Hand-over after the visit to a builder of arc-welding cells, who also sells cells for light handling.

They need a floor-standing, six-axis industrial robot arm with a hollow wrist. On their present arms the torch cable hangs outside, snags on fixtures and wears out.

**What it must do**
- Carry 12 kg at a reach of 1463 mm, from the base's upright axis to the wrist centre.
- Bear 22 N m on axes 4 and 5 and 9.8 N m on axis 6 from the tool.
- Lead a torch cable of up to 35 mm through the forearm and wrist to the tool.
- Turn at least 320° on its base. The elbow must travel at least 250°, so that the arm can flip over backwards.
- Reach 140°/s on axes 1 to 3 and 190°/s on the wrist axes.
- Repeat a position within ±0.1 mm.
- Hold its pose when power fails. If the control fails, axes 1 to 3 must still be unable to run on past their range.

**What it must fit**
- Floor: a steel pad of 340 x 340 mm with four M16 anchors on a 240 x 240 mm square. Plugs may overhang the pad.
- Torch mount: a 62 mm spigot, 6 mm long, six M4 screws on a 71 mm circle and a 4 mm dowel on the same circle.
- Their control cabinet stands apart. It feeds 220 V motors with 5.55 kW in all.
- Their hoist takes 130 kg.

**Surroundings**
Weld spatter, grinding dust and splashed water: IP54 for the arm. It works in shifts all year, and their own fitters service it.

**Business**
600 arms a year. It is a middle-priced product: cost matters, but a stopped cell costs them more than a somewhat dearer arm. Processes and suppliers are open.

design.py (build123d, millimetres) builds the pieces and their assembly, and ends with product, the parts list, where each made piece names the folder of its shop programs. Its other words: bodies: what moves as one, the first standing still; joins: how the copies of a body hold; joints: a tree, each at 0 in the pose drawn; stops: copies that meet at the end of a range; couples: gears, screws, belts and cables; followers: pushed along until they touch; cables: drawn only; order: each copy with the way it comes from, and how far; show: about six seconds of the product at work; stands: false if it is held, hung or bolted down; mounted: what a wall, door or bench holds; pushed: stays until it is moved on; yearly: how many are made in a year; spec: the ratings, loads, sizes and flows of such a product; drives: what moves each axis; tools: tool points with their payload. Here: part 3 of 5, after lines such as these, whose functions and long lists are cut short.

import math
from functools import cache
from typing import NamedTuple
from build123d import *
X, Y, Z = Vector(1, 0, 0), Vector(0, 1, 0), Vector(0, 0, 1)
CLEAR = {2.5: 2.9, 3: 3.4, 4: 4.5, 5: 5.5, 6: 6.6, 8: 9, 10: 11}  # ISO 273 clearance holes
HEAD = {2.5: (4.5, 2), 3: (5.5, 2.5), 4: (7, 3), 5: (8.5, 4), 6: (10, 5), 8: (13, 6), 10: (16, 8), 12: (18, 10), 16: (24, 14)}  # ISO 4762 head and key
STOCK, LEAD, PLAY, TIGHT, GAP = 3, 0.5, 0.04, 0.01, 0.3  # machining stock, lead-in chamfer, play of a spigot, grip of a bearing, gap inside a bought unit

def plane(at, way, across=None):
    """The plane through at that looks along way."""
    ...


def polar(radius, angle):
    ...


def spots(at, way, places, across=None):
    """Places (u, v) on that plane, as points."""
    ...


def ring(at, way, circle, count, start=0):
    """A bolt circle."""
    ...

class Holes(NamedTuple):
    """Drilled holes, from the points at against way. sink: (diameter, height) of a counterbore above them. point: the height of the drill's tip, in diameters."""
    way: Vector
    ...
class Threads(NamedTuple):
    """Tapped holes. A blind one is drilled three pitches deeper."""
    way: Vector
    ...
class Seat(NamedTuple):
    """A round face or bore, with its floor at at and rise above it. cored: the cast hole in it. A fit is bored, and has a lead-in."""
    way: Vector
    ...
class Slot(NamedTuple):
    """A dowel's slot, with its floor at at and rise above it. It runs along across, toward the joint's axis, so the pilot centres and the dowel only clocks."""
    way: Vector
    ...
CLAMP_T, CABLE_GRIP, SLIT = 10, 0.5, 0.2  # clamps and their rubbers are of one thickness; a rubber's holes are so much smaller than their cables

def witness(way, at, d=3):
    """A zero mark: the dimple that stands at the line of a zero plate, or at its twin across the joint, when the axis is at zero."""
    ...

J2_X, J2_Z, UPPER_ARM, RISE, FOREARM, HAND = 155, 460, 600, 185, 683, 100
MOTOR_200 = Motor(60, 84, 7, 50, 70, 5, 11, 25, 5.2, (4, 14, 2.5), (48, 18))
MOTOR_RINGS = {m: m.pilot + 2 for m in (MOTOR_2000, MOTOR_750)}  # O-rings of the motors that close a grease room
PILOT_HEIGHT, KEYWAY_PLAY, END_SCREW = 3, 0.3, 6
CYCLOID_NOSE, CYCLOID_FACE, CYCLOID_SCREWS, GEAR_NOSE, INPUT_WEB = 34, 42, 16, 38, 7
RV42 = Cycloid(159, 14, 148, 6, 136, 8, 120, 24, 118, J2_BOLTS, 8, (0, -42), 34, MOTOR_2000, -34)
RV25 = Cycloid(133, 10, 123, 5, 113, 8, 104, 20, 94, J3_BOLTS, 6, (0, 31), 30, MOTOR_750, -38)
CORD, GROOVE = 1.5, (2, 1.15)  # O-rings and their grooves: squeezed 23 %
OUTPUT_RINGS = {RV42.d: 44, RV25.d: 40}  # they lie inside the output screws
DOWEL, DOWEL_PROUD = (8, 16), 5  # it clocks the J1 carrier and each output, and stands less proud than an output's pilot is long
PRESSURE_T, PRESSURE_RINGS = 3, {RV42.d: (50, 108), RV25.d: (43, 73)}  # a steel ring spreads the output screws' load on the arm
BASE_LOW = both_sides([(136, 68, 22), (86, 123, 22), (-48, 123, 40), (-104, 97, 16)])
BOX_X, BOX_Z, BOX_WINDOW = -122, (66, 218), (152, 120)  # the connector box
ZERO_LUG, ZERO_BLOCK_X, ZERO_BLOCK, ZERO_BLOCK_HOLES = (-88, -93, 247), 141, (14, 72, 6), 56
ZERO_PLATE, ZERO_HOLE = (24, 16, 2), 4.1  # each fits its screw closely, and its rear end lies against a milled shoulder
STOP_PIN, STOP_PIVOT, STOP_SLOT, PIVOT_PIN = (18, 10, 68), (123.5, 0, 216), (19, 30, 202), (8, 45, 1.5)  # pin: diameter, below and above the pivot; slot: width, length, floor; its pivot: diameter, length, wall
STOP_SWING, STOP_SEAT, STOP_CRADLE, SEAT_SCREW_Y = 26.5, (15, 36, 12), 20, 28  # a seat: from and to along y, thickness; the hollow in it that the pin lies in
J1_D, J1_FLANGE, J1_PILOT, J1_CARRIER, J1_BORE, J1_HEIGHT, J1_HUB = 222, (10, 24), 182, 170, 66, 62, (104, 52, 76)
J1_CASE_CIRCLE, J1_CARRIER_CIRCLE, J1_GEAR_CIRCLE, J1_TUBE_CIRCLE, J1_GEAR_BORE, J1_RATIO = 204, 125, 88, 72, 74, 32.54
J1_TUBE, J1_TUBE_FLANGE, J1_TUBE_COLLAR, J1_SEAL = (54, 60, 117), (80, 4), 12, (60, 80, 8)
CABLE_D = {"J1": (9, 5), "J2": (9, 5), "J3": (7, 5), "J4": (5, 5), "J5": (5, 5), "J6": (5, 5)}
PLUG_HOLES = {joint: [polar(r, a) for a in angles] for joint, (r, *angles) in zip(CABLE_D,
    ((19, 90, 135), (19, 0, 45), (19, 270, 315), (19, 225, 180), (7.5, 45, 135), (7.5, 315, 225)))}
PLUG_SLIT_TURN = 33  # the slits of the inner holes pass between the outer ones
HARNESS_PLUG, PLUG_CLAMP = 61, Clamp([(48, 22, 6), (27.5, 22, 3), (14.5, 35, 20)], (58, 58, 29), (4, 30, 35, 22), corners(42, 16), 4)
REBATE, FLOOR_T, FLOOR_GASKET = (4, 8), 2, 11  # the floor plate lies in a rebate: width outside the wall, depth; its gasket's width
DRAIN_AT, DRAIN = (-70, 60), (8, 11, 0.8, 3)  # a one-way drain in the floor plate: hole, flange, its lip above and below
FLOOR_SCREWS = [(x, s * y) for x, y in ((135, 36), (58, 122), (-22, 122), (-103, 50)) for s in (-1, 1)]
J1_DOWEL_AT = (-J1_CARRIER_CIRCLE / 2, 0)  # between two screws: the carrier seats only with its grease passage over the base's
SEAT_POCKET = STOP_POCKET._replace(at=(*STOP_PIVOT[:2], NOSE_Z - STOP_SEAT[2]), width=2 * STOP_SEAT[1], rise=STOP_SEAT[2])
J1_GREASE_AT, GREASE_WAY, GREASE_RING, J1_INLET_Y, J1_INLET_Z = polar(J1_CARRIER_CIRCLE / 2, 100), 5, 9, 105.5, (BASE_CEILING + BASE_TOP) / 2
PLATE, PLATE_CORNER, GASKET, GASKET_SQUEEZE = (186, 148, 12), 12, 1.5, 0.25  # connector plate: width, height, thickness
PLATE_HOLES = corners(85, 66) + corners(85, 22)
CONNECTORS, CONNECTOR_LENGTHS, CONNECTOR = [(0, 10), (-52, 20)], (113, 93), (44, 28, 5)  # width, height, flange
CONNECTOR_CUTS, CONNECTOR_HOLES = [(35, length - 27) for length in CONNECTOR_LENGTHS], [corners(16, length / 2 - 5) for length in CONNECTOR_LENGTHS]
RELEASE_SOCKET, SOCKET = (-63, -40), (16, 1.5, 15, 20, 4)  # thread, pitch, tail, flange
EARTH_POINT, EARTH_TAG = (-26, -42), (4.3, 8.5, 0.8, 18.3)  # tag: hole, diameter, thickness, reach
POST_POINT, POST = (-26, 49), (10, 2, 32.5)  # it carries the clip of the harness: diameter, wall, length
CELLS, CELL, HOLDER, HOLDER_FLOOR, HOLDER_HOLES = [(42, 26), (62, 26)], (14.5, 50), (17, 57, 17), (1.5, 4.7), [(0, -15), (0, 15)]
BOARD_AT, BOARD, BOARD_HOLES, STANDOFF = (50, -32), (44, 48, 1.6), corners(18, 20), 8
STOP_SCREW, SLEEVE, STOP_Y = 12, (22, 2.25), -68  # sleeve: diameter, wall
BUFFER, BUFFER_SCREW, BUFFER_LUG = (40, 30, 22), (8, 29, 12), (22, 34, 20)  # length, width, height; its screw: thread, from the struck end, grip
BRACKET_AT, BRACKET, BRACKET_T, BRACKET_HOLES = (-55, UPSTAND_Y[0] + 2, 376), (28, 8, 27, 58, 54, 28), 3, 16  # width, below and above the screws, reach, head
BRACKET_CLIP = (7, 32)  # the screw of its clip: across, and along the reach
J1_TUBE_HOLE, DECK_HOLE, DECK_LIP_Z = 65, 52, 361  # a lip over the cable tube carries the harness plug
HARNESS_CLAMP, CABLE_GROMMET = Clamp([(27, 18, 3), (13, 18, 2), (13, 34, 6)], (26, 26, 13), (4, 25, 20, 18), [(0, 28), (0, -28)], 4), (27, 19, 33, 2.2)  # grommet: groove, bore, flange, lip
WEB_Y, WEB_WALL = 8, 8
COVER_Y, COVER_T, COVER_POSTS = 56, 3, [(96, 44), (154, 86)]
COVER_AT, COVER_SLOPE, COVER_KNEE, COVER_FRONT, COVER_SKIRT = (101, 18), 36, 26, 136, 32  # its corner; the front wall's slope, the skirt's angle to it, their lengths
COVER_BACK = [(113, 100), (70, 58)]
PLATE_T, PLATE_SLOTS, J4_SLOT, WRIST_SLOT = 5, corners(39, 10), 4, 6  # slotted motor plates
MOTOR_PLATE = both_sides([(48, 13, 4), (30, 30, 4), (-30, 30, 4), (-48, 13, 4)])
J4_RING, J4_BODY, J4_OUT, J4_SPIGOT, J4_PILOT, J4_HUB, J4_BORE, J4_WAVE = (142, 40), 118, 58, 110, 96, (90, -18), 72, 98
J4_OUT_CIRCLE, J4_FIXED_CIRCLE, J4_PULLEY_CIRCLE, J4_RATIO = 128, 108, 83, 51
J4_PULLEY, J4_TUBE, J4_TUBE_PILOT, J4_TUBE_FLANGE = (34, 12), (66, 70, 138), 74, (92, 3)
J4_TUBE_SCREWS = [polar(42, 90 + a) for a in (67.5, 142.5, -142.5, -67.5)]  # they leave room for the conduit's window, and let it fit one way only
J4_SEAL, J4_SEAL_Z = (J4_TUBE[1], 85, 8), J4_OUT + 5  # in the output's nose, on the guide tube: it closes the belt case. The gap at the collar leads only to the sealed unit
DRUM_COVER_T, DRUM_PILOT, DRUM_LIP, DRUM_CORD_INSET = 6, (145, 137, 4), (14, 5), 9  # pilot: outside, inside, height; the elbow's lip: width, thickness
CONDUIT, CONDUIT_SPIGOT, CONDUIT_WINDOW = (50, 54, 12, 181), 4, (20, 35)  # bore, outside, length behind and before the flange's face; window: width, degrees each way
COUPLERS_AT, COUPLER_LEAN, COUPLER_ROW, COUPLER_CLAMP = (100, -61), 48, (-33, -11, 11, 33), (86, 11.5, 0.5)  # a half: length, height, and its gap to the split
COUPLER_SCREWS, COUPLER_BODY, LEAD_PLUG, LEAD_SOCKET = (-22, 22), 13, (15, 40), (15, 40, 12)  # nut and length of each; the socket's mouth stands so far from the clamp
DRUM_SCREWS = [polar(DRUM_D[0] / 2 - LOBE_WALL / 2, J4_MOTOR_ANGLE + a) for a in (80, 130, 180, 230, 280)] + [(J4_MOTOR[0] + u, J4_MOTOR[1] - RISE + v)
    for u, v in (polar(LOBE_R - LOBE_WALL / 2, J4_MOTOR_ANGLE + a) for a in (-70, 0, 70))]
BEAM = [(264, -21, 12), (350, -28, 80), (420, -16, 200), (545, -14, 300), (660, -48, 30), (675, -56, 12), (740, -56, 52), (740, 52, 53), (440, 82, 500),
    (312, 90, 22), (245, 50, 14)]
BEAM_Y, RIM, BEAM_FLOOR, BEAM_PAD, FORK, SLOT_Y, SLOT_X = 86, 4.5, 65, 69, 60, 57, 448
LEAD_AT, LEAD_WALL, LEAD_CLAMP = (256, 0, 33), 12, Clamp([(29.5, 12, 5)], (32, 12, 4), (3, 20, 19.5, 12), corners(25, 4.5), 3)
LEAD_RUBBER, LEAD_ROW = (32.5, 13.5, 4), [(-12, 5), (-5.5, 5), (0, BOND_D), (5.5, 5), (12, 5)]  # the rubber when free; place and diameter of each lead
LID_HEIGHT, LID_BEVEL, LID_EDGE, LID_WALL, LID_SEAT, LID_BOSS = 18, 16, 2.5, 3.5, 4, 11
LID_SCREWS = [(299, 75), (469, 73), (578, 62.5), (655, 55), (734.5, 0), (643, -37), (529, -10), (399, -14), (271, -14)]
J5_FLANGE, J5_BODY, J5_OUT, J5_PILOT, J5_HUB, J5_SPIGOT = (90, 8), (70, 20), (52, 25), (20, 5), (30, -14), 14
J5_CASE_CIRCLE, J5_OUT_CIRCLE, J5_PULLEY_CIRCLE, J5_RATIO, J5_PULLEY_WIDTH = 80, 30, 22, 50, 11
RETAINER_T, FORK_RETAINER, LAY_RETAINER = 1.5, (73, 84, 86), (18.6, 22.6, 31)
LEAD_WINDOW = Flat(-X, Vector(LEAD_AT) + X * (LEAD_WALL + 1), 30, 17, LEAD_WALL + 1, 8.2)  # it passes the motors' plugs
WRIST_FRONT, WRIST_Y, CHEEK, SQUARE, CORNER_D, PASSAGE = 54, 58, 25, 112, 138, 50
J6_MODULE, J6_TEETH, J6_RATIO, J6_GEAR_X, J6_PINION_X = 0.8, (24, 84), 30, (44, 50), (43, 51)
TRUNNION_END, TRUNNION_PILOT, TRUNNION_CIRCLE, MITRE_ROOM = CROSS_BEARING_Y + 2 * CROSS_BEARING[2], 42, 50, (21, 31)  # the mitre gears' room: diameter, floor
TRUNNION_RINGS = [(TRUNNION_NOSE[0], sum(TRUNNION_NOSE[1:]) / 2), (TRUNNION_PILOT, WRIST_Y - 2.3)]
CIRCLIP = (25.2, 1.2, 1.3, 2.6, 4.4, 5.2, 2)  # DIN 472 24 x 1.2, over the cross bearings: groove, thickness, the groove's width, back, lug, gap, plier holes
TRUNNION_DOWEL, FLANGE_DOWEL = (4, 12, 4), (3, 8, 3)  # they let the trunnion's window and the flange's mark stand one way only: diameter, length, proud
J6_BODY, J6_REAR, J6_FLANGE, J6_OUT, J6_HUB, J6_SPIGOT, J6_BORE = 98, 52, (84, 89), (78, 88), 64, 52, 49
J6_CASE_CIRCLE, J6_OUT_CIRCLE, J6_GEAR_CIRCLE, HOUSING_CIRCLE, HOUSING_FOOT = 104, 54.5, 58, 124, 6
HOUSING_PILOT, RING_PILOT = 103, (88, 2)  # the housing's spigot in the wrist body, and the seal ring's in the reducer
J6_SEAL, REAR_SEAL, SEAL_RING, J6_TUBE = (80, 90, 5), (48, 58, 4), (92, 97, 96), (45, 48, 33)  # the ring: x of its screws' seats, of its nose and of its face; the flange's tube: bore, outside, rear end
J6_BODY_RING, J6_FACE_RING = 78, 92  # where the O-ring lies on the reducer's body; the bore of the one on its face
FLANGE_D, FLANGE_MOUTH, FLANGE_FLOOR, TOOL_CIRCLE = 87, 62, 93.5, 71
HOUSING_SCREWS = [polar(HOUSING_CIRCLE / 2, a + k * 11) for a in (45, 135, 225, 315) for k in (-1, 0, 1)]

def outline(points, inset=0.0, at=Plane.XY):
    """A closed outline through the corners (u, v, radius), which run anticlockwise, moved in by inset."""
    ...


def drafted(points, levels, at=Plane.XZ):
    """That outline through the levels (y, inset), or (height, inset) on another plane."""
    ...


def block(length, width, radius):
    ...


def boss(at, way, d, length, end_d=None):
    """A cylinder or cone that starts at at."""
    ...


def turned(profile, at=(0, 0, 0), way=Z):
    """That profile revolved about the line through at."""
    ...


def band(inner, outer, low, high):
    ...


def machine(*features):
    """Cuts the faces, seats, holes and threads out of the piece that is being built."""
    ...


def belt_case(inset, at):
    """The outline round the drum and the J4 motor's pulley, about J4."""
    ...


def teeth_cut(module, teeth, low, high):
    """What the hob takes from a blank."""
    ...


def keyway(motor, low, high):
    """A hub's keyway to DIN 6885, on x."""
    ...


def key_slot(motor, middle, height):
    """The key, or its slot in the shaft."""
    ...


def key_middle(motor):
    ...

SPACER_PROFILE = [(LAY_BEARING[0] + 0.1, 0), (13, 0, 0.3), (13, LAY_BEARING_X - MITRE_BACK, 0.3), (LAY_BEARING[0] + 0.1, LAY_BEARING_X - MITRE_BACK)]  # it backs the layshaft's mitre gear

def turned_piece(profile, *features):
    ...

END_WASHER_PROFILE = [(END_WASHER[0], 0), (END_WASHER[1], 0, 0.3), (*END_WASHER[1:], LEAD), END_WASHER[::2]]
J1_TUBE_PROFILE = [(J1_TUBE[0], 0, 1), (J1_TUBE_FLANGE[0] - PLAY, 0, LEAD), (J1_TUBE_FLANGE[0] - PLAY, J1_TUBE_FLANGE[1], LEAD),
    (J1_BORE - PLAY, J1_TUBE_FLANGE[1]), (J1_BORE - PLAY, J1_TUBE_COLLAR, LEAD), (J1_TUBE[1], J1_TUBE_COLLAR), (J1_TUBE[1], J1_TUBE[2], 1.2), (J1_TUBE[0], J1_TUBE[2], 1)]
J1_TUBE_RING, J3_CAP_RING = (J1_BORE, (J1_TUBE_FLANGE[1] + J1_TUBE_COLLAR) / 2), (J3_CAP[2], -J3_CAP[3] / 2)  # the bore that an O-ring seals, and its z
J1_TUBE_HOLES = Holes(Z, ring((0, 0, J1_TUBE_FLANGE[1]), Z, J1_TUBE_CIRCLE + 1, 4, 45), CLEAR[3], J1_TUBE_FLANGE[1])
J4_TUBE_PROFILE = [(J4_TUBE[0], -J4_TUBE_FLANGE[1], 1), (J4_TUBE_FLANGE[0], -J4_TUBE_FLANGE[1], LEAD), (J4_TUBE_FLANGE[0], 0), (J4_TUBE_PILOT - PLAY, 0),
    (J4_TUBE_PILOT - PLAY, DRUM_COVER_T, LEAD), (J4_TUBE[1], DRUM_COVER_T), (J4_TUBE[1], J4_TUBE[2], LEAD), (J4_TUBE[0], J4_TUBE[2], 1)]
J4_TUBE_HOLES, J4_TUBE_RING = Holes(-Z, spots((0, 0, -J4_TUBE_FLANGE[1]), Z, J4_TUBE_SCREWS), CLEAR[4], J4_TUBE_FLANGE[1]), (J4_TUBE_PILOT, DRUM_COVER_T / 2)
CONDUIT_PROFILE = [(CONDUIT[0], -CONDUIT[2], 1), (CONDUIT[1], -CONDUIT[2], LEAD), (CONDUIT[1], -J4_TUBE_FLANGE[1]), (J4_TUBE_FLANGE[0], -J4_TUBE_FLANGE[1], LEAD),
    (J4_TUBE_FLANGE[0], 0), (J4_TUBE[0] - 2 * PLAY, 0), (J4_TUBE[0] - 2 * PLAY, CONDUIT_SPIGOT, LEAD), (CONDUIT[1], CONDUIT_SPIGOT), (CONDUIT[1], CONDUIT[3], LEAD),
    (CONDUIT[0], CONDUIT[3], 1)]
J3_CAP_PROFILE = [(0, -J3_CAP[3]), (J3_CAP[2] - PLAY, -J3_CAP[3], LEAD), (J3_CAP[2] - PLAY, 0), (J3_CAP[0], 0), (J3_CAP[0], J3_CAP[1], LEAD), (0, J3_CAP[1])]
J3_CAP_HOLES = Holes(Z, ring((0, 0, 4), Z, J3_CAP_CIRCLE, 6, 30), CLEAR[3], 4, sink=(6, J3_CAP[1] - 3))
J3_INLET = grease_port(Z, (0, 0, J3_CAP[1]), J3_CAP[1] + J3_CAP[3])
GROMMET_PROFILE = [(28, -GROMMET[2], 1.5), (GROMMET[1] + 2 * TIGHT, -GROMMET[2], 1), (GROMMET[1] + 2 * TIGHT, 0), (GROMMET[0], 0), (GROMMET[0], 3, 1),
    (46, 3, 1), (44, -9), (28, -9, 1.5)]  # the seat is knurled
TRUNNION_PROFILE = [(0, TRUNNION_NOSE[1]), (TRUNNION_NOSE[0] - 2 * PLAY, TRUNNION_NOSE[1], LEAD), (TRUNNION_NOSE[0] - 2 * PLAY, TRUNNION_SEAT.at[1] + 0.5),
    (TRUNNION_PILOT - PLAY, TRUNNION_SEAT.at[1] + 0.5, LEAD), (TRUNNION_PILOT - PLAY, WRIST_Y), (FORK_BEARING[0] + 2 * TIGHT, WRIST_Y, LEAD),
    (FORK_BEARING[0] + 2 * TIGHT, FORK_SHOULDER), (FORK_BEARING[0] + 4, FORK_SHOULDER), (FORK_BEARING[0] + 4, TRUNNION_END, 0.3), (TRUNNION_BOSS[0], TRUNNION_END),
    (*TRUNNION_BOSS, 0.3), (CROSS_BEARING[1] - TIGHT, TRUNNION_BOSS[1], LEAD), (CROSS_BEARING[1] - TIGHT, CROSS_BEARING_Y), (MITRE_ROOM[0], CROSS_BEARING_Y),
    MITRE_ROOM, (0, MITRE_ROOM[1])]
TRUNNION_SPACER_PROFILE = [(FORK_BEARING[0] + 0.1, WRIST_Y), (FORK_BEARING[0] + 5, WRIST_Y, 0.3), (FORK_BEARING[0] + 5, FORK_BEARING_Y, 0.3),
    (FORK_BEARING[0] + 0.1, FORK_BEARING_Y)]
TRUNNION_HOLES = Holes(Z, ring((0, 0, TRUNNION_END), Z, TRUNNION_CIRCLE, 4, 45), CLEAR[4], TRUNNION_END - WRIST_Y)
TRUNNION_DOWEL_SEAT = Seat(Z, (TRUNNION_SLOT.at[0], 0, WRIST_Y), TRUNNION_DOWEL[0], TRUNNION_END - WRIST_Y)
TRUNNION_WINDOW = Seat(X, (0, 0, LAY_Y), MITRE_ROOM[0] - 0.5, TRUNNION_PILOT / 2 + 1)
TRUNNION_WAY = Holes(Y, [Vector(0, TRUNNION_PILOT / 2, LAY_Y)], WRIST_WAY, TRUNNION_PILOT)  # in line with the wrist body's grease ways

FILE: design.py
HOUSING_PROFILE = [(J6_BODY, J6_REAR, 0.3), (HOUSING_PILOT - PLAY, J6_REAR, 0.3), (HOUSING_PILOT - PLAY, WRIST_FRONT), (CORNER_D, WRIST_FRONT, LEAD),
    (CORNER_D, WRIST_FRONT + HOUSING_FOOT, LEAD), (SQUARE, WRIST_FRONT + HOUSING_FOOT), (SQUARE, J6_FLANGE[0]), (J6_BODY, J6_FLANGE[0], LEAD)]
HOUSING_HOLES = Holes(Z, spots((0, 0, WRIST_FRONT + HOUSING_FOOT), Z, HOUSING_SCREWS), CLEAR[4], HOUSING_FOOT)
J6_CASE_THREADS = Threads(Z, ring((0, 0, J6_FLANGE[0]), Z, J6_CASE_CIRCLE, 12, 15), 3, 9)
HOUSING_SQUARE = SQUARE + 3  # its joint with the wrist body takes flange sealant
RING_FOOT, RING_SHOULDER = J6_FLANGE[1] - RING_PILOT[1] + GAP, SEAL_RING[1] - J6_SEAL[2] - 0.5
SEAL_RING_PROFILE = [(J6_SEAL[1] - 6, RING_FOOT), (RING_PILOT[0] - PLAY, RING_FOOT, 0.3), (RING_PILOT[0] - PLAY, J6_FLANGE[1]), (SQUARE, J6_FLANGE[1]),
    (SQUARE, SEAL_RING[2], 0.3), (J6_BODY - 2, SEAL_RING[2]), (J6_BODY - 2, SEAL_RING[1], LEAD), (J6_SEAL[1], SEAL_RING[1], LEAD), (J6_SEAL[1], RING_SHOULDER),
    (J6_SEAL[1] - 6, RING_SHOULDER)]
SEAL_RING_HOLES = Holes(Z, ring((0, 0, SEAL_RING[0]), Z, J6_CASE_CIRCLE, 12, 15), CLEAR[3], SEAL_RING[0] - J6_FLANGE[1], sink=(6, SEAL_RING[2] - SEAL_RING[0]))
J5_WITNESS = witness(X, (SQUARE / 2, 0, WRIST_FRONT + HOUSING_FOOT + 3), 2)  # on the housing, before its twin on the fork's nose
RING_WITNESS, FLANGE_WITNESS = witness(Z, (J6_CASE_CIRCLE / 2, 0, SEAL_RING[2]), 2), witness(Z, (FLANGE_D / 2 - 3, 0, HAND), 2)  # of J6
FLANGE_PROFILE = [(J6_TUBE[0], J6_TUBE[2], 0.3), (J6_TUBE[1], J6_TUBE[2], 0.8), (J6_TUBE[1], J6_OUT[1]), (J6_SEAL[0], J6_OUT[1], 1),
    (J6_SEAL[0], SEAL_RING[1] + 0.5), (FLANGE_D, SEAL_RING[1] + 0.5), (FLANGE_D, HAND, LEAD), (FLANGE_MOUTH, HAND, LEAD), (FLANGE_MOUTH, FLANGE_FLOOR),
    (J6_TUBE[0], FLANGE_FLOOR, 1)]  # its tube lines the hollow wrist
FLANGE_HOLES = Holes(Z, ring((0, 0, FLANGE_FLOOR - 3), Z, J6_OUT_CIRCLE, 8, 22.5), CLEAR[3], FLANGE_FLOOR - 3 - J6_OUT[1], sink=(6, 3))  # the heads leave the whole mouth to the tool's spigot
FLANGE_SLOT = Slot(Z, (J6_OUT_CIRCLE / 2, 0, J6_OUT[1] - 0.5), X, FLANGE_DOWEL[0], FLANGE_FLOOR - J6_OUT[1] + 0.5, 0)  # right through, as the tube bars the cutter from behind
TOOL_THREADS = Threads(Z, ring((0, 0, HAND), Z, TOOL_CIRCLE, 6, 30), 4, 7)  # the tool face: 6 x M4 on 71, spigot 62 H7, dowel 4 H7
TOOL_DOWEL = Seat(Z, (TOOL_CIRCLE / 2, 0, HAND - 6), 4, 6)
TOOL_DOWEL_DRILL = Holes(Z, [Vector(TOOL_CIRCLE / 2, 0, HAND)], TOOL_DOWEL.d - 0.2, TOOL_DOWEL.rise + 1, False)
STOP_PIN_PROFILE = [(0, -STOP_PIN[1]), (STOP_PIN[0], -STOP_PIN[1], 1), (STOP_PIN[0], STOP_PIN[2], 1), (0, STOP_PIN[2])]
STOP_PIN_HOLE = Holes(X, [X * (STOP_PIN[0] / 2)], PIVOT_PIN[0] + 0.2, STOP_PIN[0])


# A stop seat's origin lies over the pivot, on the floor of its pocket
SEAT_HOLE, CRADLE_WAY = Holes(Z, [Vector(0, SEAT_SCREW_Y, STOP_SEAT[2])], CLEAR[4], STOP_SEAT[2]), Z.rotate(Axis.X, -STOP_SWING)
CRADLE = Seat(CRADLE_WAY, Z * (STOP_PIVOT[2] - SEAT_POCKET.at[2]) + X.cross(CRADLE_WAY) * ((STOP_CRADLE - STOP_PIN[0]) / 2) + CRADLE_WAY * 15, STOP_CRADLE, 13)


def stop_seat_blank():
    half, (near, far, _), corner = STOP_SLOT[0] / 2 - 0.1, STOP_SEAT, SEAT_POCKET.radius
    return Face(outline([(half, near, 1), (half, far, corner), (-half, far, corner), (-half, near, 1)]))


def make_stop_seat():
    with BuildPart() as seat:
        extrude(stop_seat_blank(), amount=STOP_SEAT[2], dir=Z)
        machine(CRADLE, SEAT_HOLE)
    return seat.part


def make_j1_pinion_washer():
    return turned_piece(END_WASHER_PROFILE)


def pilot_groove(d, z):
    """The groove in a spigot for the O-ring that seals a bore of d."""
    return band(d - 2 * GROOVE[1], d + 1, z - GROOVE[0] / 2, z + GROOVE[0] / 2)


def make_j1_cable_tube():
    with BuildPart() as tube:
        add(turned(J1_TUBE_PROFILE))
        add(pilot_groove(*J1_TUBE_RING), mode=Mode.SUBTRACT)
        machine(J1_TUBE_HOLES)
    return tube.part


def make_j4_guide_tube():
    with BuildPart() as tube:
        add(turned(J4_TUBE_PROFILE))
        add(pilot_groove(*J4_TUBE_RING), mode=Mode.SUBTRACT)
        machine(J4_TUBE_HOLES)
    return tube.part


def conduit_window(z=0):
    """The middle line of the window, which just grazes the tube and is open to the flange's rim."""
    width, angle = CONDUIT_WINDOW
    return Edge.make_circle((CONDUIT[1] + width) / 2 - 0.2, Plane.XY.offset(z), 90 - angle, 90 + angle)


def make_j4_conduit():
    with BuildPart() as conduit:
        add(turned(CONDUIT_PROFILE))
        with BuildSketch(Plane.XY.offset(CONDUIT_SPIGOT + 0.5)):
            SlotArc(conduit_window(), CONDUIT_WINDOW[0])
        extrude(amount=-CONDUIT[2] - 2 * CONDUIT_SPIGOT, mode=Mode.SUBTRACT)
        machine(J4_TUBE_HOLES)
    return conduit.part


def sleeve(d, wall, length):
    return turned_piece([(d - 2 * wall, 0), (d, 0), (d, length), (d - 2 * wall, length)])


def make_stop_sleeve():
    return sleeve(*SLEEVE, STOP_SCREW)


BUFFER_HOLE = Holes(Z, [Vector(BUFFER_SCREW[1], 0, BUFFER_SCREW[2])], CLEAR[BUFFER_SCREW[0]], BUFFER_SCREW[2], sink=(14, BUFFER[2] - BUFFER_SCREW[2]))


def make_j2_buffer():
    with BuildPart() as buffer:
        Box(*BUFFER, align=(Align.MIN, Align.CENTER, Align.MIN))
        machine(BUFFER_HOLE)
    return buffer.part


def make_j1_stop_pin():
    return turned_piece(STOP_PIN_PROFILE, STOP_PIN_HOLE)


def make_clip_post():
    return sleeve(*POST)


def make_j3_cap():
    with BuildPart() as cap:
        add(turned(J3_CAP_PROFILE))
        add(pilot_groove(*J3_CAP_RING), mode=Mode.SUBTRACT)
        machine(J3_CAP_HOLES, J3_INLET)
    return cap.part


def make_hose_bush():
    return turned_piece(GROMMET_PROFILE)


def make_layshaft_spacer():
    return turned_piece(SPACER_PROFILE)


def make_trunnion_spacer():
    return turned_piece(TRUNNION_SPACER_PROFILE)


def make_trunnion():
    with BuildPart() as trunnion:
        add(turned(TRUNNION_PROFILE))
        add([pilot_groove(*place) for place in TRUNNION_RINGS], mode=Mode.SUBTRACT)
        add(band(MITRE_ROOM[0], CIRCLIP[0], TRUNNION_END, TRUNNION_END + CIRCLIP[2]), mode=Mode.SUBTRACT)
        machine(TRUNNION_HOLES, TRUNNION_DOWEL_SEAT, TRUNNION_WINDOW, TRUNNION_WAY)
    return trunnion.part


def make_seal_ring():
    return turned_piece(SEAL_RING_PROFILE, SEAL_RING_HOLES, RING_WITNESS)


def make_tool_flange():
    return turned_piece(FLANGE_PROFILE, FLANGE_HOLES, FLANGE_SLOT, TOOL_THREADS, TOOL_DOWEL_DRILL, TOOL_DOWEL, FLANGE_WITNESS)


def make_j6_housing():
    with BuildPart() as housing:
        add(turned(HOUSING_PROFILE))
        Box(HOUSING_SQUARE, HOUSING_SQUARE, 2 * HAND, mode=Mode.INTERSECT)
        machine(HOUSING_HOLES, J6_CASE_THREADS, J5_WITNESS)
    return housing.part


# ---- Sheet pieces
def around(centres, places):
    return [(u + du, v + dv) for u, v in centres for du, dv in places]


def inner_threads(places, d, depth):
    return Threads(-Z, spots((0, 0, 0), Z, places), d, depth)

# The connector plate's z looks out of the base. Its screw threads are blind, so that none leads water in
CONNECTOR_THREADS = Threads(Z, spots((0, 0, PLATE[2]), Z, [p for at, holes in zip(CONNECTORS, CONNECTOR_HOLES) for p in around([at], holes)]), 4, 7)
SOCKET_THREAD = Threads(Z, [Vector(*RELEASE_SOCKET, PLATE[2])], SOCKET[0], PLATE[2], True, fine=SOCKET[1])
HOLDER_THREADS, STANDOFF_THREADS = inner_threads(around(CELLS, HOLDER_HOLES), 3, 6), inner_threads(around([BOARD_AT], BOARD_HOLES), 3, 7)
EARTH_THREAD, POST_THREAD = inner_threads([EARTH_POINT], 4, 7), inner_threads([POST_POINT], 5, 7)
PLATE_SCREW_HOLES = Holes(Z, spots((0, 0, PLATE[2]), Z, PLATE_HOLES), CLEAR[5], PLATE[2])
MOTOR_PLATE_THREADS = Threads(Z, ring((0, 0, PLATE_T), Z, MOTOR_200.circle, 4, 45), MOTOR_200.screw, PLATE_T, True)
MOTOR_PLATE_BORE = MOTOR_200.pilot + 0.2
GUIDE_SEAT = Seat(-Z, (0, 0, DRUM_COVER_T), J4_TUBE_PILOT, DRUM_COVER_T, J4_TUBE_PILOT - 4, True)
DRUM_COVER_THREADS = Threads(-Z, spots((0, 0, 0), Z, J4_TUBE_SCREWS), 4, DRUM_COVER_T, True)
DRUM_COVER_HOLES = Holes(Z, spots((0, 0, DRUM_COVER_T), Z, DRUM_SCREWS), CLEAR[4], DRUM_COVER_T)
COUPLER_PLANE = plane((*COUPLERS_AT, -sum(COUPLER_CLAMP[1:])), Vector(*polar(1, 90 - COUPLER_LEAN)), Vector(*polar(1, -COUPLER_LEAN)))  # on the cover: z runs along the couplers
COUPLER_CLAMP_HOLES = Holes(Y, [Vector(u, sum(COUPLER_CLAMP[1:]), CLAMP_T / 2) for u in COUPLER_SCREWS], CLEAR[4], COUPLER_CLAMP[1])
COUPLER_THREADS = Threads(-Z, [COUPLER_PLANE.from_local_coords((u, 0)) + Z * sum(COUPLER_CLAMP[1:]) for u in COUPLER_SCREWS], 4, DRUM_COVER_T, True)
TICK = (6, 0.3)


def connector_blank():
    with BuildSketch() as blank:
        RectangleRounded(*PLATE[:2], PLATE_CORNER)
        for at, cut in zip(CONNECTORS, CONNECTOR_CUTS):
            with Locations(at):
                RectangleRounded(*cut, 2, mode=Mode.SUBTRACT)
    return blank.sketch.face()


def make_connector_plate():
    with BuildPart() as plate:
        extrude(connector_blank(), amount=PLATE[2])
        machine(PLATE_SCREW_HOLES, CONNECTOR_THREADS, HOLDER_THREADS, STANDOFF_THREADS, SOCKET_THREAD, EARTH_THREAD, POST_THREAD)
    return plate.part


def make_floor_plate():
    with BuildPart() as plate:
        with BuildSketch():
            add(Face(outline(BASE_LOW, LEAD - REBATE[0])))
            with Locations(FLOOR_SCREWS):
                Circle(CLEAR[4] / 2, mode=Mode.SUBTRACT)
            with Locations(DRAIN_AT):
                Circle(DRAIN[0] / 2, mode=Mode.SUBTRACT)
        extrude(amount=FLOOR_T)
    return plate.part


def make_floor_gasket():
    with BuildPart() as gasket:
        with BuildSketch():
            add(Face(outline(BASE_LOW, LEAD - REBATE[0])))
            add(Face(outline(BASE_LOW, FLOOR_GASKET - REBATE[0])), mode=Mode.SUBTRACT)
            with Locations(FLOOR_SCREWS):
                Circle(CLEAR[4] / 2, mode=Mode.SUBTRACT)
        extrude(amount=GASKET)
    return gasket.part


def make_plate_gasket():
    with BuildPart() as gasket:
        with BuildSketch():
            RectangleRounded(*PLATE[:2], PLATE_CORNER)
            RectangleRounded(*BOX_WINDOW, 10, mode=Mode.SUBTRACT)
            with Locations(PLATE_HOLES):
                Circle(CLEAR[5] / 2, mode=Mode.SUBTRACT)
        extrude(amount=GASKET)
    return gasket.part


def make_side_gasket():
    with BuildPart() as gasket:
        with BuildSketch():
            with Locations(LID_SCREWS):
                Circle(LID_BOSS / 2)
            add(Face(outline(BEAM), [outline(BEAM, RIM)]))
            with Locations(LID_SCREWS):
                Circle(CLEAR[4] / 2, mode=Mode.SUBTRACT)
        extrude(amount=GASKET)
    return gasket.part


def opening(length, width, radius):
    return Face(Wire.make_circle(radius) if length == 2 * radius else outline(block(length, width, radius)))


def clamp_blank(clamp):
    """The half at positive v."""
    with BuildSketch() as half:
        add(Face(outline(clamp.rim)))
        add(opening(*clamp.opening), mode=Mode.SUBTRACT)
        split(bisect_by=Plane.ZX)
    return half.sketch.face()


def clamp_holes(clamp):
    """A half's foot holes, the hole for its own cross screw, and the thread for the other half's."""
    d, length, u, seat = clamp.cross
    return (Holes(Z, [Vector(*at, CLAMP_T) for at in clamp.feet if at[1] > 0], CLEAR[clamp.foot_screw], CLAMP_T),
        Holes(Y, [Vector(-u, seat, CLAMP_T / 2)], CLEAR[d], seat), Threads(-Y, [Vector(u, 0, CLAMP_T / 2)], d, length - seat + 1))


def clamp_half(clamp):
    with BuildPart() as half:
        extrude(clamp_blank(clamp), amount=CLAMP_T, dir=Z)
        machine(*clamp_holes(clamp))
    return half.part


def clamp_gasket(clamp, window):
    with BuildPart() as gasket:
        with BuildSketch():
            add(Face(outline(clamp.rim)))
            add(opening(*window), mode=Mode.SUBTRACT)
            with Locations(clamp.feet):
                Circle(CLEAR[clamp.foot_screw] / 2, mode=Mode.SUBTRACT)
        extrude(amount=GASKET)
    return gasket.part


def slit_rubber(size, cables):
    """A clamp's rubber as it is when free. cables: the place and diameter of each, and the angle at which its slit runs out."""
    with BuildPart() as rubber:
        with BuildSketch():
            add(opening(*size))
            for at, d, angle in cables:
                with Locations(at):
                    Circle((d - CABLE_GRIP) / 2, mode=Mode.SUBTRACT)
                    Rectangle(size[0], SLIT, rotation=angle, align=(Align.MIN, Align.CENTER), mode=Mode.SUBTRACT)
        extrude(amount=CLAMP_T)
    return rubber.part


def make_harness_clamp():
    return clamp_half(HARNESS_CLAMP)


def make_plug_clamp():
    return clamp_half(PLUG_CLAMP)


def make_plug_gasket():
    return clamp_gasket(PLUG_CLAMP, (DECK_HOLE, DECK_HOLE, DECK_HOLE / 2))


def make_harness_plug():
    cables = [(at, d, math.degrees(math.atan2(at[1], at[0])) + PLUG_SLIT_TURN * (math.hypot(*at) < HARNESS_PLUG / 4))
        for joint, holes in PLUG_HOLES.items() for at, d in zip(holes, CABLE_D[joint])]
    return slit_rubber((HARNESS_PLUG, HARNESS_PLUG, HARNESS_PLUG / 2), cables)


def make_lead_clamp():
    return clamp_half(LEAD_CLAMP)


def make_lead_gasket():
    return clamp_gasket(LEAD_CLAMP, (LEAD_WINDOW.length, LEAD_RUBBER[1], 5))


def make_lead_rubber():
    return slit_rubber(LEAD_RUBBER, [((u, 0), d, 90 * (-1) ** k) for k, (u, d) in enumerate(LEAD_ROW)])


def coupler_clamp_blank():
    length, height, gap = COUPLER_CLAMP
    with BuildSketch() as half:
        with Locations((0, gap + height / 2)):
            Rectangle(length, height)
        with Locations([(u, 0) for u in COUPLER_ROW]):
            Circle(COUPLER_BODY / 2, mode=Mode.SUBTRACT)
    return half.sketch.face()


def make_coupler_clamp():
    with BuildPart() as half:
        extrude(coupler_clamp_blank(), amount=CLAMP_T, dir=Z)
        machine(COUPLER_CLAMP_HOLES)
    return half.part


def make_battery_board():
    with BuildPart() as board:
        with BuildSketch():
            Rectangle(*BOARD[:2])
            with Locations(BOARD_HOLES):
                Circle(1.6, mode=Mode.SUBTRACT)
        extrude(amount=BOARD[2])
    return board.part


def make_zero_plate():
    with BuildPart() as plate:
        with BuildSketch():
            RectangleRounded(*ZERO_PLATE[:2], 2)
            Circle(ZERO_HOLE / 2, mode=Mode.SUBTRACT)
        extrude(amount=ZERO_PLATE[2])
        with Locations((ZERO_PLATE[0] / 2 - TICK[0] / 2 - 1, 0, ZERO_PLATE[2])):  # the engraved zero line
            Box(TICK[0], 0.2, 2 * TICK[1], mode=Mode.SUBTRACT)
    return plate.part


def make_zero_block():
    with BuildPart() as plate:  # the mastering gauge of J1 lies against it
        with BuildSketch():
            RectangleRounded(*ZERO_BLOCK[:2], 3)
            with GridLocations(1, ZERO_BLOCK_HOLES, 1, 2):
                Circle(CLEAR[6] / 2, mode=Mode.SUBTRACT)
        extrude(amount=ZERO_BLOCK[2])
    return plate.part


def pressure_ring(unit):
    bore, d = PRESSURE_RINGS[unit.d]
    with BuildPart() as plate:
        with BuildSketch():
            Circle(d / 2)
            Circle(bore / 2, mode=Mode.SUBTRACT)
            with Locations(unit.bolts):
                Circle(CLEAR[unit.bolt] / 2, mode=Mode.SUBTRACT)
        extrude(amount=PRESSURE_T)
    return plate.part


def make_j2_pressure_ring():
    return pressure_ring(RV42)


def make_j3_pressure_ring():
    return pressure_ring(RV25)


def retainer(size, count, start=0):
    bore, d, circle = size
    with BuildPart() as plate:
        with BuildSketch():
            Circle(d / 2)
            with PolarLocations(circle / 2 - 3, count, start):  # an ear for each screw
                SlotCenterToCenter(6, 8)
            Circle(bore / 2, mode=Mode.SUBTRACT)
            with PolarLocations(circle / 2, count, start):
                Circle(CLEAR[3] / 2, mode=Mode.SUBTRACT)
        extrude(amount=RETAINER_T)
    return plate.part


def make_fork_retainer():
    return retainer(FORK_RETAINER, 3, 60)


def make_layshaft_retainer():
    return retainer(LAY_RETAINER, 2, 90)


def motor_plate(slot, slot_angle):
    with BuildPart() as plate:  # the slots run along the belt, to tension it
        with BuildSketch():
            add(Face(outline(MOTOR_PLATE)))
            Circle(MOTOR_PLATE_BORE / 2, mode=Mode.SUBTRACT)
            with Locations(PLATE_SLOTS):
                SlotCenterToCenter(slot, CLEAR[4], rotation=slot_angle, mode=Mode.SUBTRACT)
        extrude(amount=PLATE_T)
        machine(MOTOR_PLATE_THREADS)
    return plate.part


def make_wrist_motor_plate():
    return motor_plate(WRIST_SLOT, 0)


def make_j4_motor_plate():
    return motor_plate(J4_SLOT, 90)


def drum_cover_blank():
    return Face(belt_case(0.5, Plane.XY).outer_wire(), [Wire.make_circle(GUIDE_SEAT.cored / 2)])


def make_drum_cover():
    (d, bore, height), face = DRUM_PILOT, Plane.XY.offset(DRUM_COVER_T)
    with BuildPart() as cover:
        extrude(drum_cover_blank(), amount=DRUM_COVER_T, dir=Z)
        add(band(bore, d - PLAY, DRUM_COVER_T - 1, DRUM_COVER_T + height))
        outer, inner = [belt_case(DRUM_CORD_INSET + s * GROOVE[0] / 2, face).outer_wire() for s in (-1, 1)]
        extrude(Face(outer, [inner]), amount=GROOVE[1], dir=-Z, mode=Mode.SUBTRACT)
        machine(GUIDE_SEAT, DRUM_COVER_HOLES, DRUM_COVER_THREADS, COUPLER_THREADS)
    return cover.part


def bend(at, along, width, t, angle):
    """A bend of inner radius t. It starts on the plane at, whose x is the way the sheet runs and whose z is the side that it turns to."""
    face = Face(Wire.make_polygon([at.from_local_coords(p) for p in ((0, along, 0), (0, along + width, 0), (0, along + width, t), (0, along, t))]))
    return Solid.revolve(face, angle, Axis(at.from_local_coords((0, 0, 2 * t)), -at.y_dir))


def bracket_head(start):
    """The bracket's upper leg, laid out along x from start. The harness is clipped to it, and the slot takes a tie for the user's cables."""
    width, _, _, reach, head, head_length = BRACKET
    end = start + reach - 2 * BRACKET_T
    with BuildSketch() as leg:
        Polygon((start, -width / 2), (end - head_length, -width / 2), (end - head_length, width / 2 - head), (end, width / 2 - head), (end, width / 2),
            (start, width / 2), align=None)
        with Locations((end - head_length / 2, width / 2 - head + 8)):
            SlotOverall(10, 4, mode=Mode.SUBTRACT)
        with Locations((end - reach + BRACKET_CLIP[1], BRACKET_CLIP[0])):
            Circle(CLEAR[5] / 2, mode=Mode.SUBTRACT)
    return leg.sketch.face()


def make_harness_bracket():
    width, below, above, *_ = BRACKET
    t = BRACKET_T
    with BuildPart() as bracket:
        with BuildSketch():
            with Locations(((above - 2 * t - below) / 2, 0)):
                Rectangle(above - 2 * t + below, width)
            with GridLocations(1, BRACKET_HOLES, 1, 2):
                Circle(CLEAR[5] / 2, mode=Mode.SUBTRACT)
        extrude(amount=t)
        add(bend(Plane((above - 2 * t, 0, 0)), -width / 2, width, t, 90))
        extrude(Plane((above, 0, 0), x_dir=Z, z_dir=-X) * bracket_head(2 * t), amount=t, dir=-X)
    return bracket.part


# The dark cover's own x runs along its long front wall, and z points at the elbow's web
COVER_FRAME = Plane((COVER_AT[0], COVER_Y, COVER_AT[1]), x_dir=X.rotate(Axis.Y, -COVER_SLOPE), z_dir=-Y)
COVER_HOLES, COVER_REAR = [[tuple(COVER_FRAME.to_local_coords(Vector(x, COVER_Y, z)))[:2] for x, z in places] for places in (COVER_POSTS, COVER_BACK)]
COVER_SIDE = [(0, 2 * COVER_T), (COVER_FRONT, 2 * COVER_T), (COVER_FRONT, 2 * COVER_T + 4), *COVER_REAR, (0, 2 * COVER_T + 8)]
COVER_DEPTH, COVER_RELIEF = COVER_Y - WEB_Y - 2, 2 * COVER_T + 2


def make_elbow_cover():
    t, skirt_depth = COVER_T, COVER_DEPTH - COVER_RELIEF
    with BuildPart() as cover:
        with BuildSketch():
            Polygon(*COVER_SIDE, align=None)
            with Locations(COVER_HOLES):
                Circle(CLEAR[4] / 2, mode=Mode.SUBTRACT)
        extrude(amount=t)
        add(bend(Plane((0, 2 * t, 0), x_dir=-Y, z_dir=Z), 0, COVER_FRONT, t, 90))
        add(Solid.make_box(COVER_FRONT, t, COVER_DEPTH - 2 * t, Plane((0, 0, 2 * t))))  # the front wall
        add(Solid.make_box(2 * t, t, skirt_depth, Plane((-2 * t, 0, COVER_RELIEF))))
        add(bend(Plane((-2 * t, t, COVER_RELIEF), x_dir=-X, z_dir=-Y), -skirt_depth, skirt_depth, t, COVER_KNEE))
        skirt = Solid.make_box(COVER_SKIRT, t, skirt_depth, Plane((-2 * t - COVER_SKIRT, 0, COVER_RELIEF)))
        add(skirt.rotate(Axis((-2 * t, -t, 0), Z), COVER_KNEE))
    return cover.part


# ---- Bought: servo motors, each with its brake and encoder
def motor_zones(m):
    """z of the winding, of the brake and of the encoder; the bores for the winding and the brake."""
    return (-0.64 * m.length, -0.16 * m.length), (-0.94 * m.length, -0.76 * m.length), (-m.length - 0.7 * m.cap[1],
        -m.length - 2), 0.84 * m.circle - HEAD[m.screw][0], 0.6 * m.frame


def motor_housing(m):
    winding, brake, encoder, stator_d, brake_d = motor_zones(m)
    half, notch = m.frame / 2, polar(m.circle / 2, 45)[0] - HEAD[m.screw][0] / 2 - 0.7
    quarter = [(half, 0.8 * notch), (0.86 * half, notch), (notch, notch), (notch, 0.86 * half), (0.8 * notch, half)]
    end = -m.length - m.cap[1]
    with BuildPart() as housing:
        with BuildSketch():
            RectangleRounded(m.frame, m.frame, m.frame / 14)
        extrude(amount=-m.flange)
        with BuildSketch():
            Polygon(*[tuple(Vector(p).rotate(Axis.Z, a))[:2] for a in (0, 90, 180, 270) for p in quarter], align=None)
        extrude(amount=-m.length)
        add(turned([(0, end), (m.cap[0], end, m.cap[1] / 10), (m.cap[0], -m.length), (m.pilot - PLAY, -m.length + 20), (m.pilot - PLAY, PILOT_HEIGHT, LEAD),
            (0, PILOT_HEIGHT)]))
        if m in MOTOR_RINGS:
            add(ring_groove(MOTOR_RINGS[m], 0, Z), mode=Mode.SUBTRACT)
        with BuildSketch(Plane.XY.offset(-0.32 * m.length)):  # joint of the front end shield
            Rectangle(m.frame + 1, m.frame + 1)
            Rectangle(m.frame - 1, m.frame - 1, mode=Mode.SUBTRACT)
        extrude(amount=0.8, mode=Mode.SUBTRACT)
        if m.box:
            with BuildSketch(Plane.XY.offset(-m.length)):  # cooling grooves
                with PolarLocations(half, 4):
                    with Locations([(0, v) for v in (-28, -19, 19, 28)]):
                        Rectangle(4, 3)
            extrude(amount=0.56 * m.length, mode=Mode.SUBTRACT)
            height, width, near, far = m.box
            add(drafted(block(far - near, width, 8), [(-3, 0), (height - 4, 1), (height, 4)], plane((half, 0, -(near + far) / 2), X, Z)))
        for at, way, d in motor_sockets(m):
            add(boss(at, -way, d, 16 if m.box else 7))
        machine(Holes(Z, ring((0, 0, 0), Z, m.circle, 4, 45), CLEAR[m.screw], m.flange))
        bore = m.shaft + 3 + 2 * GAP
        room = [(0, encoder[0] - 1), (m.cap[0] - 8, encoder[0] - 1), (m.cap[0] - 8, encoder[1]), (bore, encoder[1]), (bore, brake[0]), (brake_d, brake[0]),
            (brake_d, brake[1]), (bore, brake[1]),
                (bore, winding[0]), (stator_d, winding[0]), (stator_d, winding[1]), (bore, winding[1]), (bore, PILOT_HEIGHT + 1), (0, PILOT_HEIGHT + 1)]
        add(turned(room), mode=Mode.SUBTRACT)
    return housing.part


def motor_sockets(m):
    """Mouth, way and diameter of the keyed power and brake socket, and of the encoder socket."""
    if m.box:
        return [(Vector(m.frame / 2 + m.box[0] / 2, m.box[1] / 2 + 12, -z), Y, d) for z, d in ((m.box[2] + 20, 22), (m.box[3] - 20, 16))]
    if m == MOTOR_200:
        return [(Vector(0, v, -m.length - m.cap[1] - 3), -Z, 10) for v in (-8, 8)]
    return [(Vector(m.cap[0] / 2 + 5, v, -m.length - m.cap[1] / 2), X, 10) for v in (-8, 8)]


def motor_stator(m):
    (low, high), _, _, d, _ = motor_zones(m)
    bore, turn = 0.58 * d + 1, 0.12 * (high - low)
    return turned_piece([(bore + 3, low), (d - 4, low), (d - 4, low + turn), (d, low + turn), (d, high - turn), (d - 4, high - turn), (d - 4, high),
        (bore + 3, high), (bore, high - turn), (bore, low + turn)])


def motor_rotor(m):
    (low, high), brake, encoder, d, _ = motor_zones(m)
    core, turn, tail = m.shaft + 3, 0.12 * (high - low), encoder[0] + 3
    with BuildPart() as rotor:
        add(turned([(0, tail), (8, tail), (8, encoder[1] + 1), (core, encoder[1] + 1), (core, low + turn), (0.58 * d, low + turn), (0.58 * d, high - turn),
            (core, high - turn), (core, m.shoulder), (m.shaft - 0.02, m.shoulder), (m.shaft - 0.02, m.reach, LEAD), (0, m.reach)]))
        add(key_slot(m, key_middle(m), m.key[0]), mode=Mode.SUBTRACT)
        if m.shaft > 15:
            machine(shaft_thread(m))
    return rotor.part


def shaft_thread(m):
    return Threads(Z, [Vector(0, 0, m.reach)], END_SCREW, 16)


def motor_brake(m):
    _, (low, high), _, _, d = motor_zones(m)
    bore, disc = m.shaft + 3 + 2 * GAP, high - 0.25 * (high - low)
    return turned_piece([(bore, low), (d, low), (d, disc - 2), (d - 8, disc - 2), (d - 8, disc), (d, disc), (d, high), (bore, high)])


def motor_encoder(m):
    _, _, (low, high), _, _ = motor_zones(m)
    return turned_piece([(0, low), (m.cap[0] - 12, low), (m.cap[0] - 12, low + 1.6), (m.cap[0] - 18, low + 1.6), (m.cap[0] - 18, high), (8 + 2 * GAP, high),
        (8 + 2 * GAP, low + 2), (0, low + 2)])


def motor_key(m):
    with BuildPart() as key:
        add(key_slot(m, 0, m.key[0]))
    return key.part


# ---- Bought: reducers. Their teeth, cranks and rollers are inside, not drawn, except for the teeth of the cycloids' input gears
def ring_groove(d, z, way):
    """The face groove for an O-ring of bore d."""
    return turned([(d - PLAY, -GROOVE[1]), (d + 2 * GROOVE[0], -GROOVE[1]), (d + 2 * GROOVE[0], 1), (d - PLAY, 1)], (0, 0, z), way)


def o_ring(d):
    with BuildPart() as seal:
        Torus((d + CORD) / 2, CORD / 2)
    return seal.part


def make_drum_gasket():
    """A ring of round cord, as it lies in the cover's groove."""
    way = belt_case(DRUM_CORD_INSET, Plane.XY).outer_wire()
    with BuildPart() as cord:
        with BuildSketch(Plane(way @ 0, z_dir=way % 0)):
            Circle(CORD / 2)
        sweep(path=way)
    return cord.part


def pilot_ring(bore):
    return o_ring(bore - 2 * CORD)


J1_CARRIER_THREADS = Threads(-Z, ring((0, 0, 0), Z, J1_CARRIER_CIRCLE, 9), 10, 22)
J1_TUBE_THREADS = Threads(-Z, ring((0, 0, J1_TUBE_FLANGE[1] + 1), Z, J1_TUBE_CIRCLE + 1, 4, 45), 3, 8)
J1_HUB_THREADS = Threads(Z, ring((0, 0, J1_HUB[2]), Z, J1_GEAR_CIRCLE, 6), 5, 12)
J1_RINGS = (J1_PILOT + 3, 150)


def make_j1_reducer_case():
    pilot, neck = J1_PILOT - PLAY, J1_CARRIER - 20 + 2 * GAP
    with BuildPart() as case:
        add(turned([(J1_CARRIER + 2 * GAP, 4), (pilot, 4, 1), (pilot, J1_FLANGE[0]), (J1_D, J1_FLANGE[0], 1), (J1_D, J1_FLANGE[1]), (pilot, J1_FLANGE[1]),
            (pilot, J1_HEIGHT, 1), (neck, J1_HEIGHT), (neck, 12 + GAP), (J1_CARRIER + 2 * GAP, 12 + GAP)]))
        add(ring_groove(J1_RINGS[0], J1_FLANGE[1], Z), mode=Mode.SUBTRACT)
        machine(Holes(Z, ring((0, 0, J1_FLANGE[1]), Z, J1_CASE_CIRCLE, 8, 22.5), CLEAR[10], J1_FLANGE[1] - J1_FLANGE[0]))
    return case.part


def make_j1_reducer_carrier():
    hub, recess, top = J1_HUB[0] + 2 * GAP, J1_TUBE_FLANGE[1] + 1, J1_HEIGHT + 4
    with BuildPart() as carrier:
        add(turned([(J1_TUBE_FLANGE[0], 0, LEAD), (J1_CARRIER - PLAY, 0, LEAD), (J1_CARRIER - PLAY, 12), (J1_CARRIER - 20, 12),
            (J1_CARRIER - 20, J1_HEIGHT + GAP), (J1_CARRIER - 10, J1_HEIGHT + GAP), (J1_CARRIER - 10, top, 1), (hub, top), (hub, J1_HUB[1] + 6 + GAP),
            (hub + 10, J1_HUB[1] + 6 + GAP), (hub + 10, J1_HUB[1] - GAP), (J1_BORE, J1_HUB[1] - GAP), (J1_BORE, recess, LEAD), (J1_TUBE_FLANGE[0], recess)]))
        add(ring_groove(J1_RINGS[1], 0, -Z), mode=Mode.SUBTRACT)
        with Locations(J1_GREASE_AT):
            add(ring_groove(GREASE_RING, 0, -Z), mode=Mode.SUBTRACT)
        machine(J1_CARRIER_THREADS, J1_TUBE_THREADS, Holes(-Z, [Vector(J1_GREASE_AT)], GREASE_WAY, top))
        machine(Seat(-Z, (*J1_DOWEL_AT, DOWEL[1] - DOWEL_PROUD), DOWEL[0], DOWEL[1] - DOWEL_PROUD))
    return carrier.part


def make_j1_reducer_input():
    d, low, top = J1_HUB
    return turned_piece([(J1_BORE, low), (d + 10, low), (d + 10, low + 6), (d, low + 6), (d, top, LEAD), (J1_GEAR_BORE - PLAY, top),
        (J1_GEAR_BORE - PLAY, top + 6, LEAD), (J1_BORE, top + 6)], J1_HUB_THREADS)


def output_threads(unit):
    return Threads(Z, spots((0, 0, CYCLOID_FACE), Z, unit.bolts), unit.bolt, 2 * unit.bolt + 4)


def cycloid_case(unit):
    pilot, bore, rear = unit.pilot - PLAY, unit.output + 2 * GAP, -unit.rear_length
    with BuildPart() as case:
        add(turned([(unit.output - 10 + 2 * GAP, rear + 4), (unit.rear, rear + 4, 1), (unit.rear, -unit.pilot_length), (pilot, -unit.pilot_length, LEAD),
            (pilot, 0), (unit.d, 0), (unit.d, unit.flange, 0.8), (pilot, unit.flange), (pilot, CYCLOID_NOSE, 1), (bore, CYCLOID_NOSE), (bore, 14 - GAP),
            (unit.output - 10 + 2 * GAP, 14 - GAP)]))
        add(pilot_groove(unit.pilot, -unit.pilot_length / 2), mode=Mode.SUBTRACT)
        machine(Holes(Z, ring((0, 0, unit.flange), Z, unit.circle, CYCLOID_SCREWS, 11.25), CLEAR[unit.screw], unit.flange))
    return case.part


def cycloid_output(unit):
    d, bore, rear = unit.output - PLAY, unit.gear + 2 * GAP, -unit.rear_length
    with BuildPart() as output:
        add(turned([(bore, rear), (d - 2, rear, 1), (d - 2, rear + 4 - GAP), (unit.output - 10, rear + 4 - GAP), (unit.output - 10, 14), (d, 14),
            (d, CYCLOID_FACE, LEAD), (bore, CYCLOID_FACE, 1)]))
        add(ring_groove(OUTPUT_RINGS[unit.d], CYCLOID_FACE, Z), mode=Mode.SUBTRACT)
        machine(output_threads(unit), Seat(Z, (*unit.dowel, CYCLOID_FACE + DOWEL_PROUD - DOWEL[1]), DOWEL[0], DOWEL[1] - DOWEL_PROUD))
    return output.part


def input_seat(unit):
    """z of the face under the input gear's screw."""
    return unit.motor_at + unit.motor.reach + INPUT_WEB


def cycloid_input(unit):
    m, low, teeth = unit.motor, unit.motor_at + unit.motor.shoulder, 18
    end, module = unit.motor_at + m.reach + 1, unit.gear / (teeth + 2.2)
    with BuildPart() as gear:
        add(turned([(m.shaft, low, LEAD), (unit.gear, low, LEAD), (unit.gear, GEAR_NOSE), (11, GEAR_NOSE), (11, input_seat(unit)),
            (CLEAR[END_SCREW], input_seat(unit)), (CLEAR[END_SCREW], end), (m.shaft, end)]))
        add([keyway(m, low - 1, end), teeth_cut(module, teeth, GEAR_NOSE - 10, GEAR_NOSE + 1)], mode=Mode.SUBTRACT)
    return gear.part


J4_FIXED_THREADS = Threads(-Z, ring((0, 0, 0), Z, J4_FIXED_CIRCLE, 12), 5, 12)
J4_HUB_THREADS = Threads(-Z, ring((0, 0, J4_HUB[1]), Z, J4_PULLEY_CIRCLE, 6), 3, 9)
J5_OUT_THREADS = Threads(Z, ring((0, 0, J5_OUT[1]), Z, J5_OUT_CIRCLE, 6), 5, 10)
J5_HUB_THREADS = Threads(-Z, ring((0, 0, J5_HUB[1]), Z, J5_PULLEY_CIRCLE, 4), 3, 7)
J6_OUT_THREADS = Threads(Z, ring((0, 0, J6_OUT[1]), Z, J6_OUT_CIRCLE, 8, 22.5), 3, 7)
J6_DOWEL_SEAT = Seat(Z, (J6_OUT_CIRCLE / 2, 0, J6_OUT[1] + FLANGE_DOWEL[2] - FLANGE_DOWEL[1]), FLANGE_DOWEL[0], FLANGE_DOWEL[1] - FLANGE_DOWEL[2])
J6_HUB_THREADS = Threads(-Z, ring((0, 0, J6_GEAR_X[1]), Z, J6_GEAR_CIRCLE, 6), 2.5, 6)
WAVE_D = 78  # the wave generator of J6, with its flexible bearing


def make_j4_reducer_fixed_ring():
    bore, room = J4_HUB[0] - 6 + 2 * GAP, J4_WAVE + 2 * GAP
    return turned_piece([(J4_HUB[0] + 2 * GAP, -6), (J4_PILOT - PLAY, -6, LEAD), (J4_PILOT - PLAY, 0), (J4_BODY, 0, 1), (J4_BODY, J4_RING[1] - GAP),
        (J4_BODY - 10, J4_RING[1] - GAP), (J4_BODY - 10, J4_OUT - 6), (room, J4_OUT - 6), (room, 10 - GAP), (bore, 10 - GAP), (bore, GAP),
        (J4_HUB[0] + 2 * GAP, GAP)], J4_FIXED_THREADS)


def make_j4_reducer_output():
    holes = Holes(Z, ring((0, 0, J4_OUT), Z, J4_OUT_CIRCLE, 12), CLEAR[5], J4_OUT - J4_RING[1])
    bore, hub, (_, seat, depth) = J4_BODY - 10 + 2 * GAP, J4_HUB[0] - 6 + 2 * GAP, J4_SEAL
    return turned_piece([(bore, J4_RING[1]), (J4_RING[0], J4_RING[1], 1), (J4_RING[0], J4_OUT, LEAD), (J4_SPIGOT - PLAY, J4_OUT),
        (J4_SPIGOT - PLAY, J4_OUT + 3, LEAD), (seat + 10, J4_OUT + 3), (seat + 10, J4_SEAL_Z + depth, LEAD), (seat, J4_SEAL_Z + depth, LEAD), (seat, J4_SEAL_Z),
        (J4_BORE + 4, J4_SEAL_Z), (J4_BORE + 4, J4_OUT + GAP), (hub, J4_OUT + GAP), (hub, J4_OUT - 6 + GAP), (bore, J4_OUT - 6 + GAP)], holes)


def make_j4_reducer_input():
    d, low = J4_HUB
    spigot = J4_BORE + 4 - PLAY
    return turned_piece([(J4_BORE, low - 4), (spigot, low - 4, LEAD), (spigot, low), (d, low, LEAD), (d, 0), (d - 6, 0), (d - 6, 10), (J4_WAVE, 10),
        (J4_WAVE, 26), (d - 6, 26), (d - 6, J4_OUT), (J4_BORE, J4_OUT)], J4_HUB_THREADS)


def make_j5_reducer_case():
    holes = Holes(Z, ring((0, 0, 0), Z, J5_CASE_CIRCLE, 8, 22.5), CLEAR[4], J5_FLANGE[1])
    (d, t), body, hub, bore = J5_FLANGE, J5_BODY[0] - PLAY, J5_HUB[0] + 2 * GAP, J5_OUT[0] + 2 * GAP
    return turned_piece([(hub, -t - 3), (66, -t - 3, 1), (66, -t), (d, -t, LEAD), (d, 0), (body, 0), (body, J5_BODY[1], LEAD), (bore, J5_BODY[1]), (bore, -4),
        (hub, -4)], holes)

def make_j5_reducer_output():
    d, top, pilot = *J5_OUT, J5_PILOT[0] - PLAY
    return turned_piece([(48 + 2 * GAP, -4 + GAP), (d, -4 + GAP), (d, top, LEAD), (pilot, top), (pilot, top + J5_PILOT[1], LEAD), (0, top + J5_PILOT[1]),
        (0, 8), (48 + 2 * GAP, 8)], J5_OUT_THREADS)


def make_j5_reducer_input():
    d, low = J5_HUB
    return turned_piece([(0, low - 5), (J5_SPIGOT - PLAY, low - 5, LEAD), (J5_SPIGOT - PLAY, low), (d, low, LEAD), (d, -4 + GAP), (48, -4 + GAP), (48, 8 - GAP),
        (0, 8 - GAP)], J5_HUB_THREADS)


def make_j6_reducer_case():
    holes = Holes(Z, ring((0, 0, J6_FLANGE[1]), Z, J6_CASE_CIRCLE, 12, 15), CLEAR[3], J6_FLANGE[1] - J6_FLANGE[0])
    body, hub, bore = J6_BODY - PLAY, J6_HUB + 2 * GAP, J6_OUT[0] + 4 + 2 * GAP
    with BuildPart() as case:
        add(turned([(hub, J6_REAR), (body, J6_REAR, LEAD), (body, J6_FLANGE[0]), (SQUARE, J6_FLANGE[0]), (SQUARE, J6_FLANGE[1]), (RING_PILOT[0], J6_FLANGE[1], 0.3),
            (RING_PILOT[0], J6_FLANGE[1] - RING_PILOT[1]), (bore, J6_FLANGE[1] - RING_PILOT[1]), (bore, J6_REAR + 4), (hub, J6_REAR + 4)]))
        add([pilot_groove(J6_BODY, J6_BODY_RING), ring_groove(J6_FACE_RING, J6_FLANGE[1], Z)], mode=Mode.SUBTRACT)
        machine(holes)
    return case.part


def make_j6_reducer_output():
    (d, top), low = J6_OUT, J6_REAR + 4 + GAP
    return turned_piece([(WAVE_D + 2 * GAP, low), (d + 4, low), (d + 4, top - 2), (d, top - 2), (d, top, LEAD), (J6_TUBE[1] + PLAY, top, 0.3),
        (J6_TUBE[1] + PLAY, top - 12), (WAVE_D + 2 * GAP, top - 12)], J6_OUT_THREADS, J6_DOWEL_SEAT)
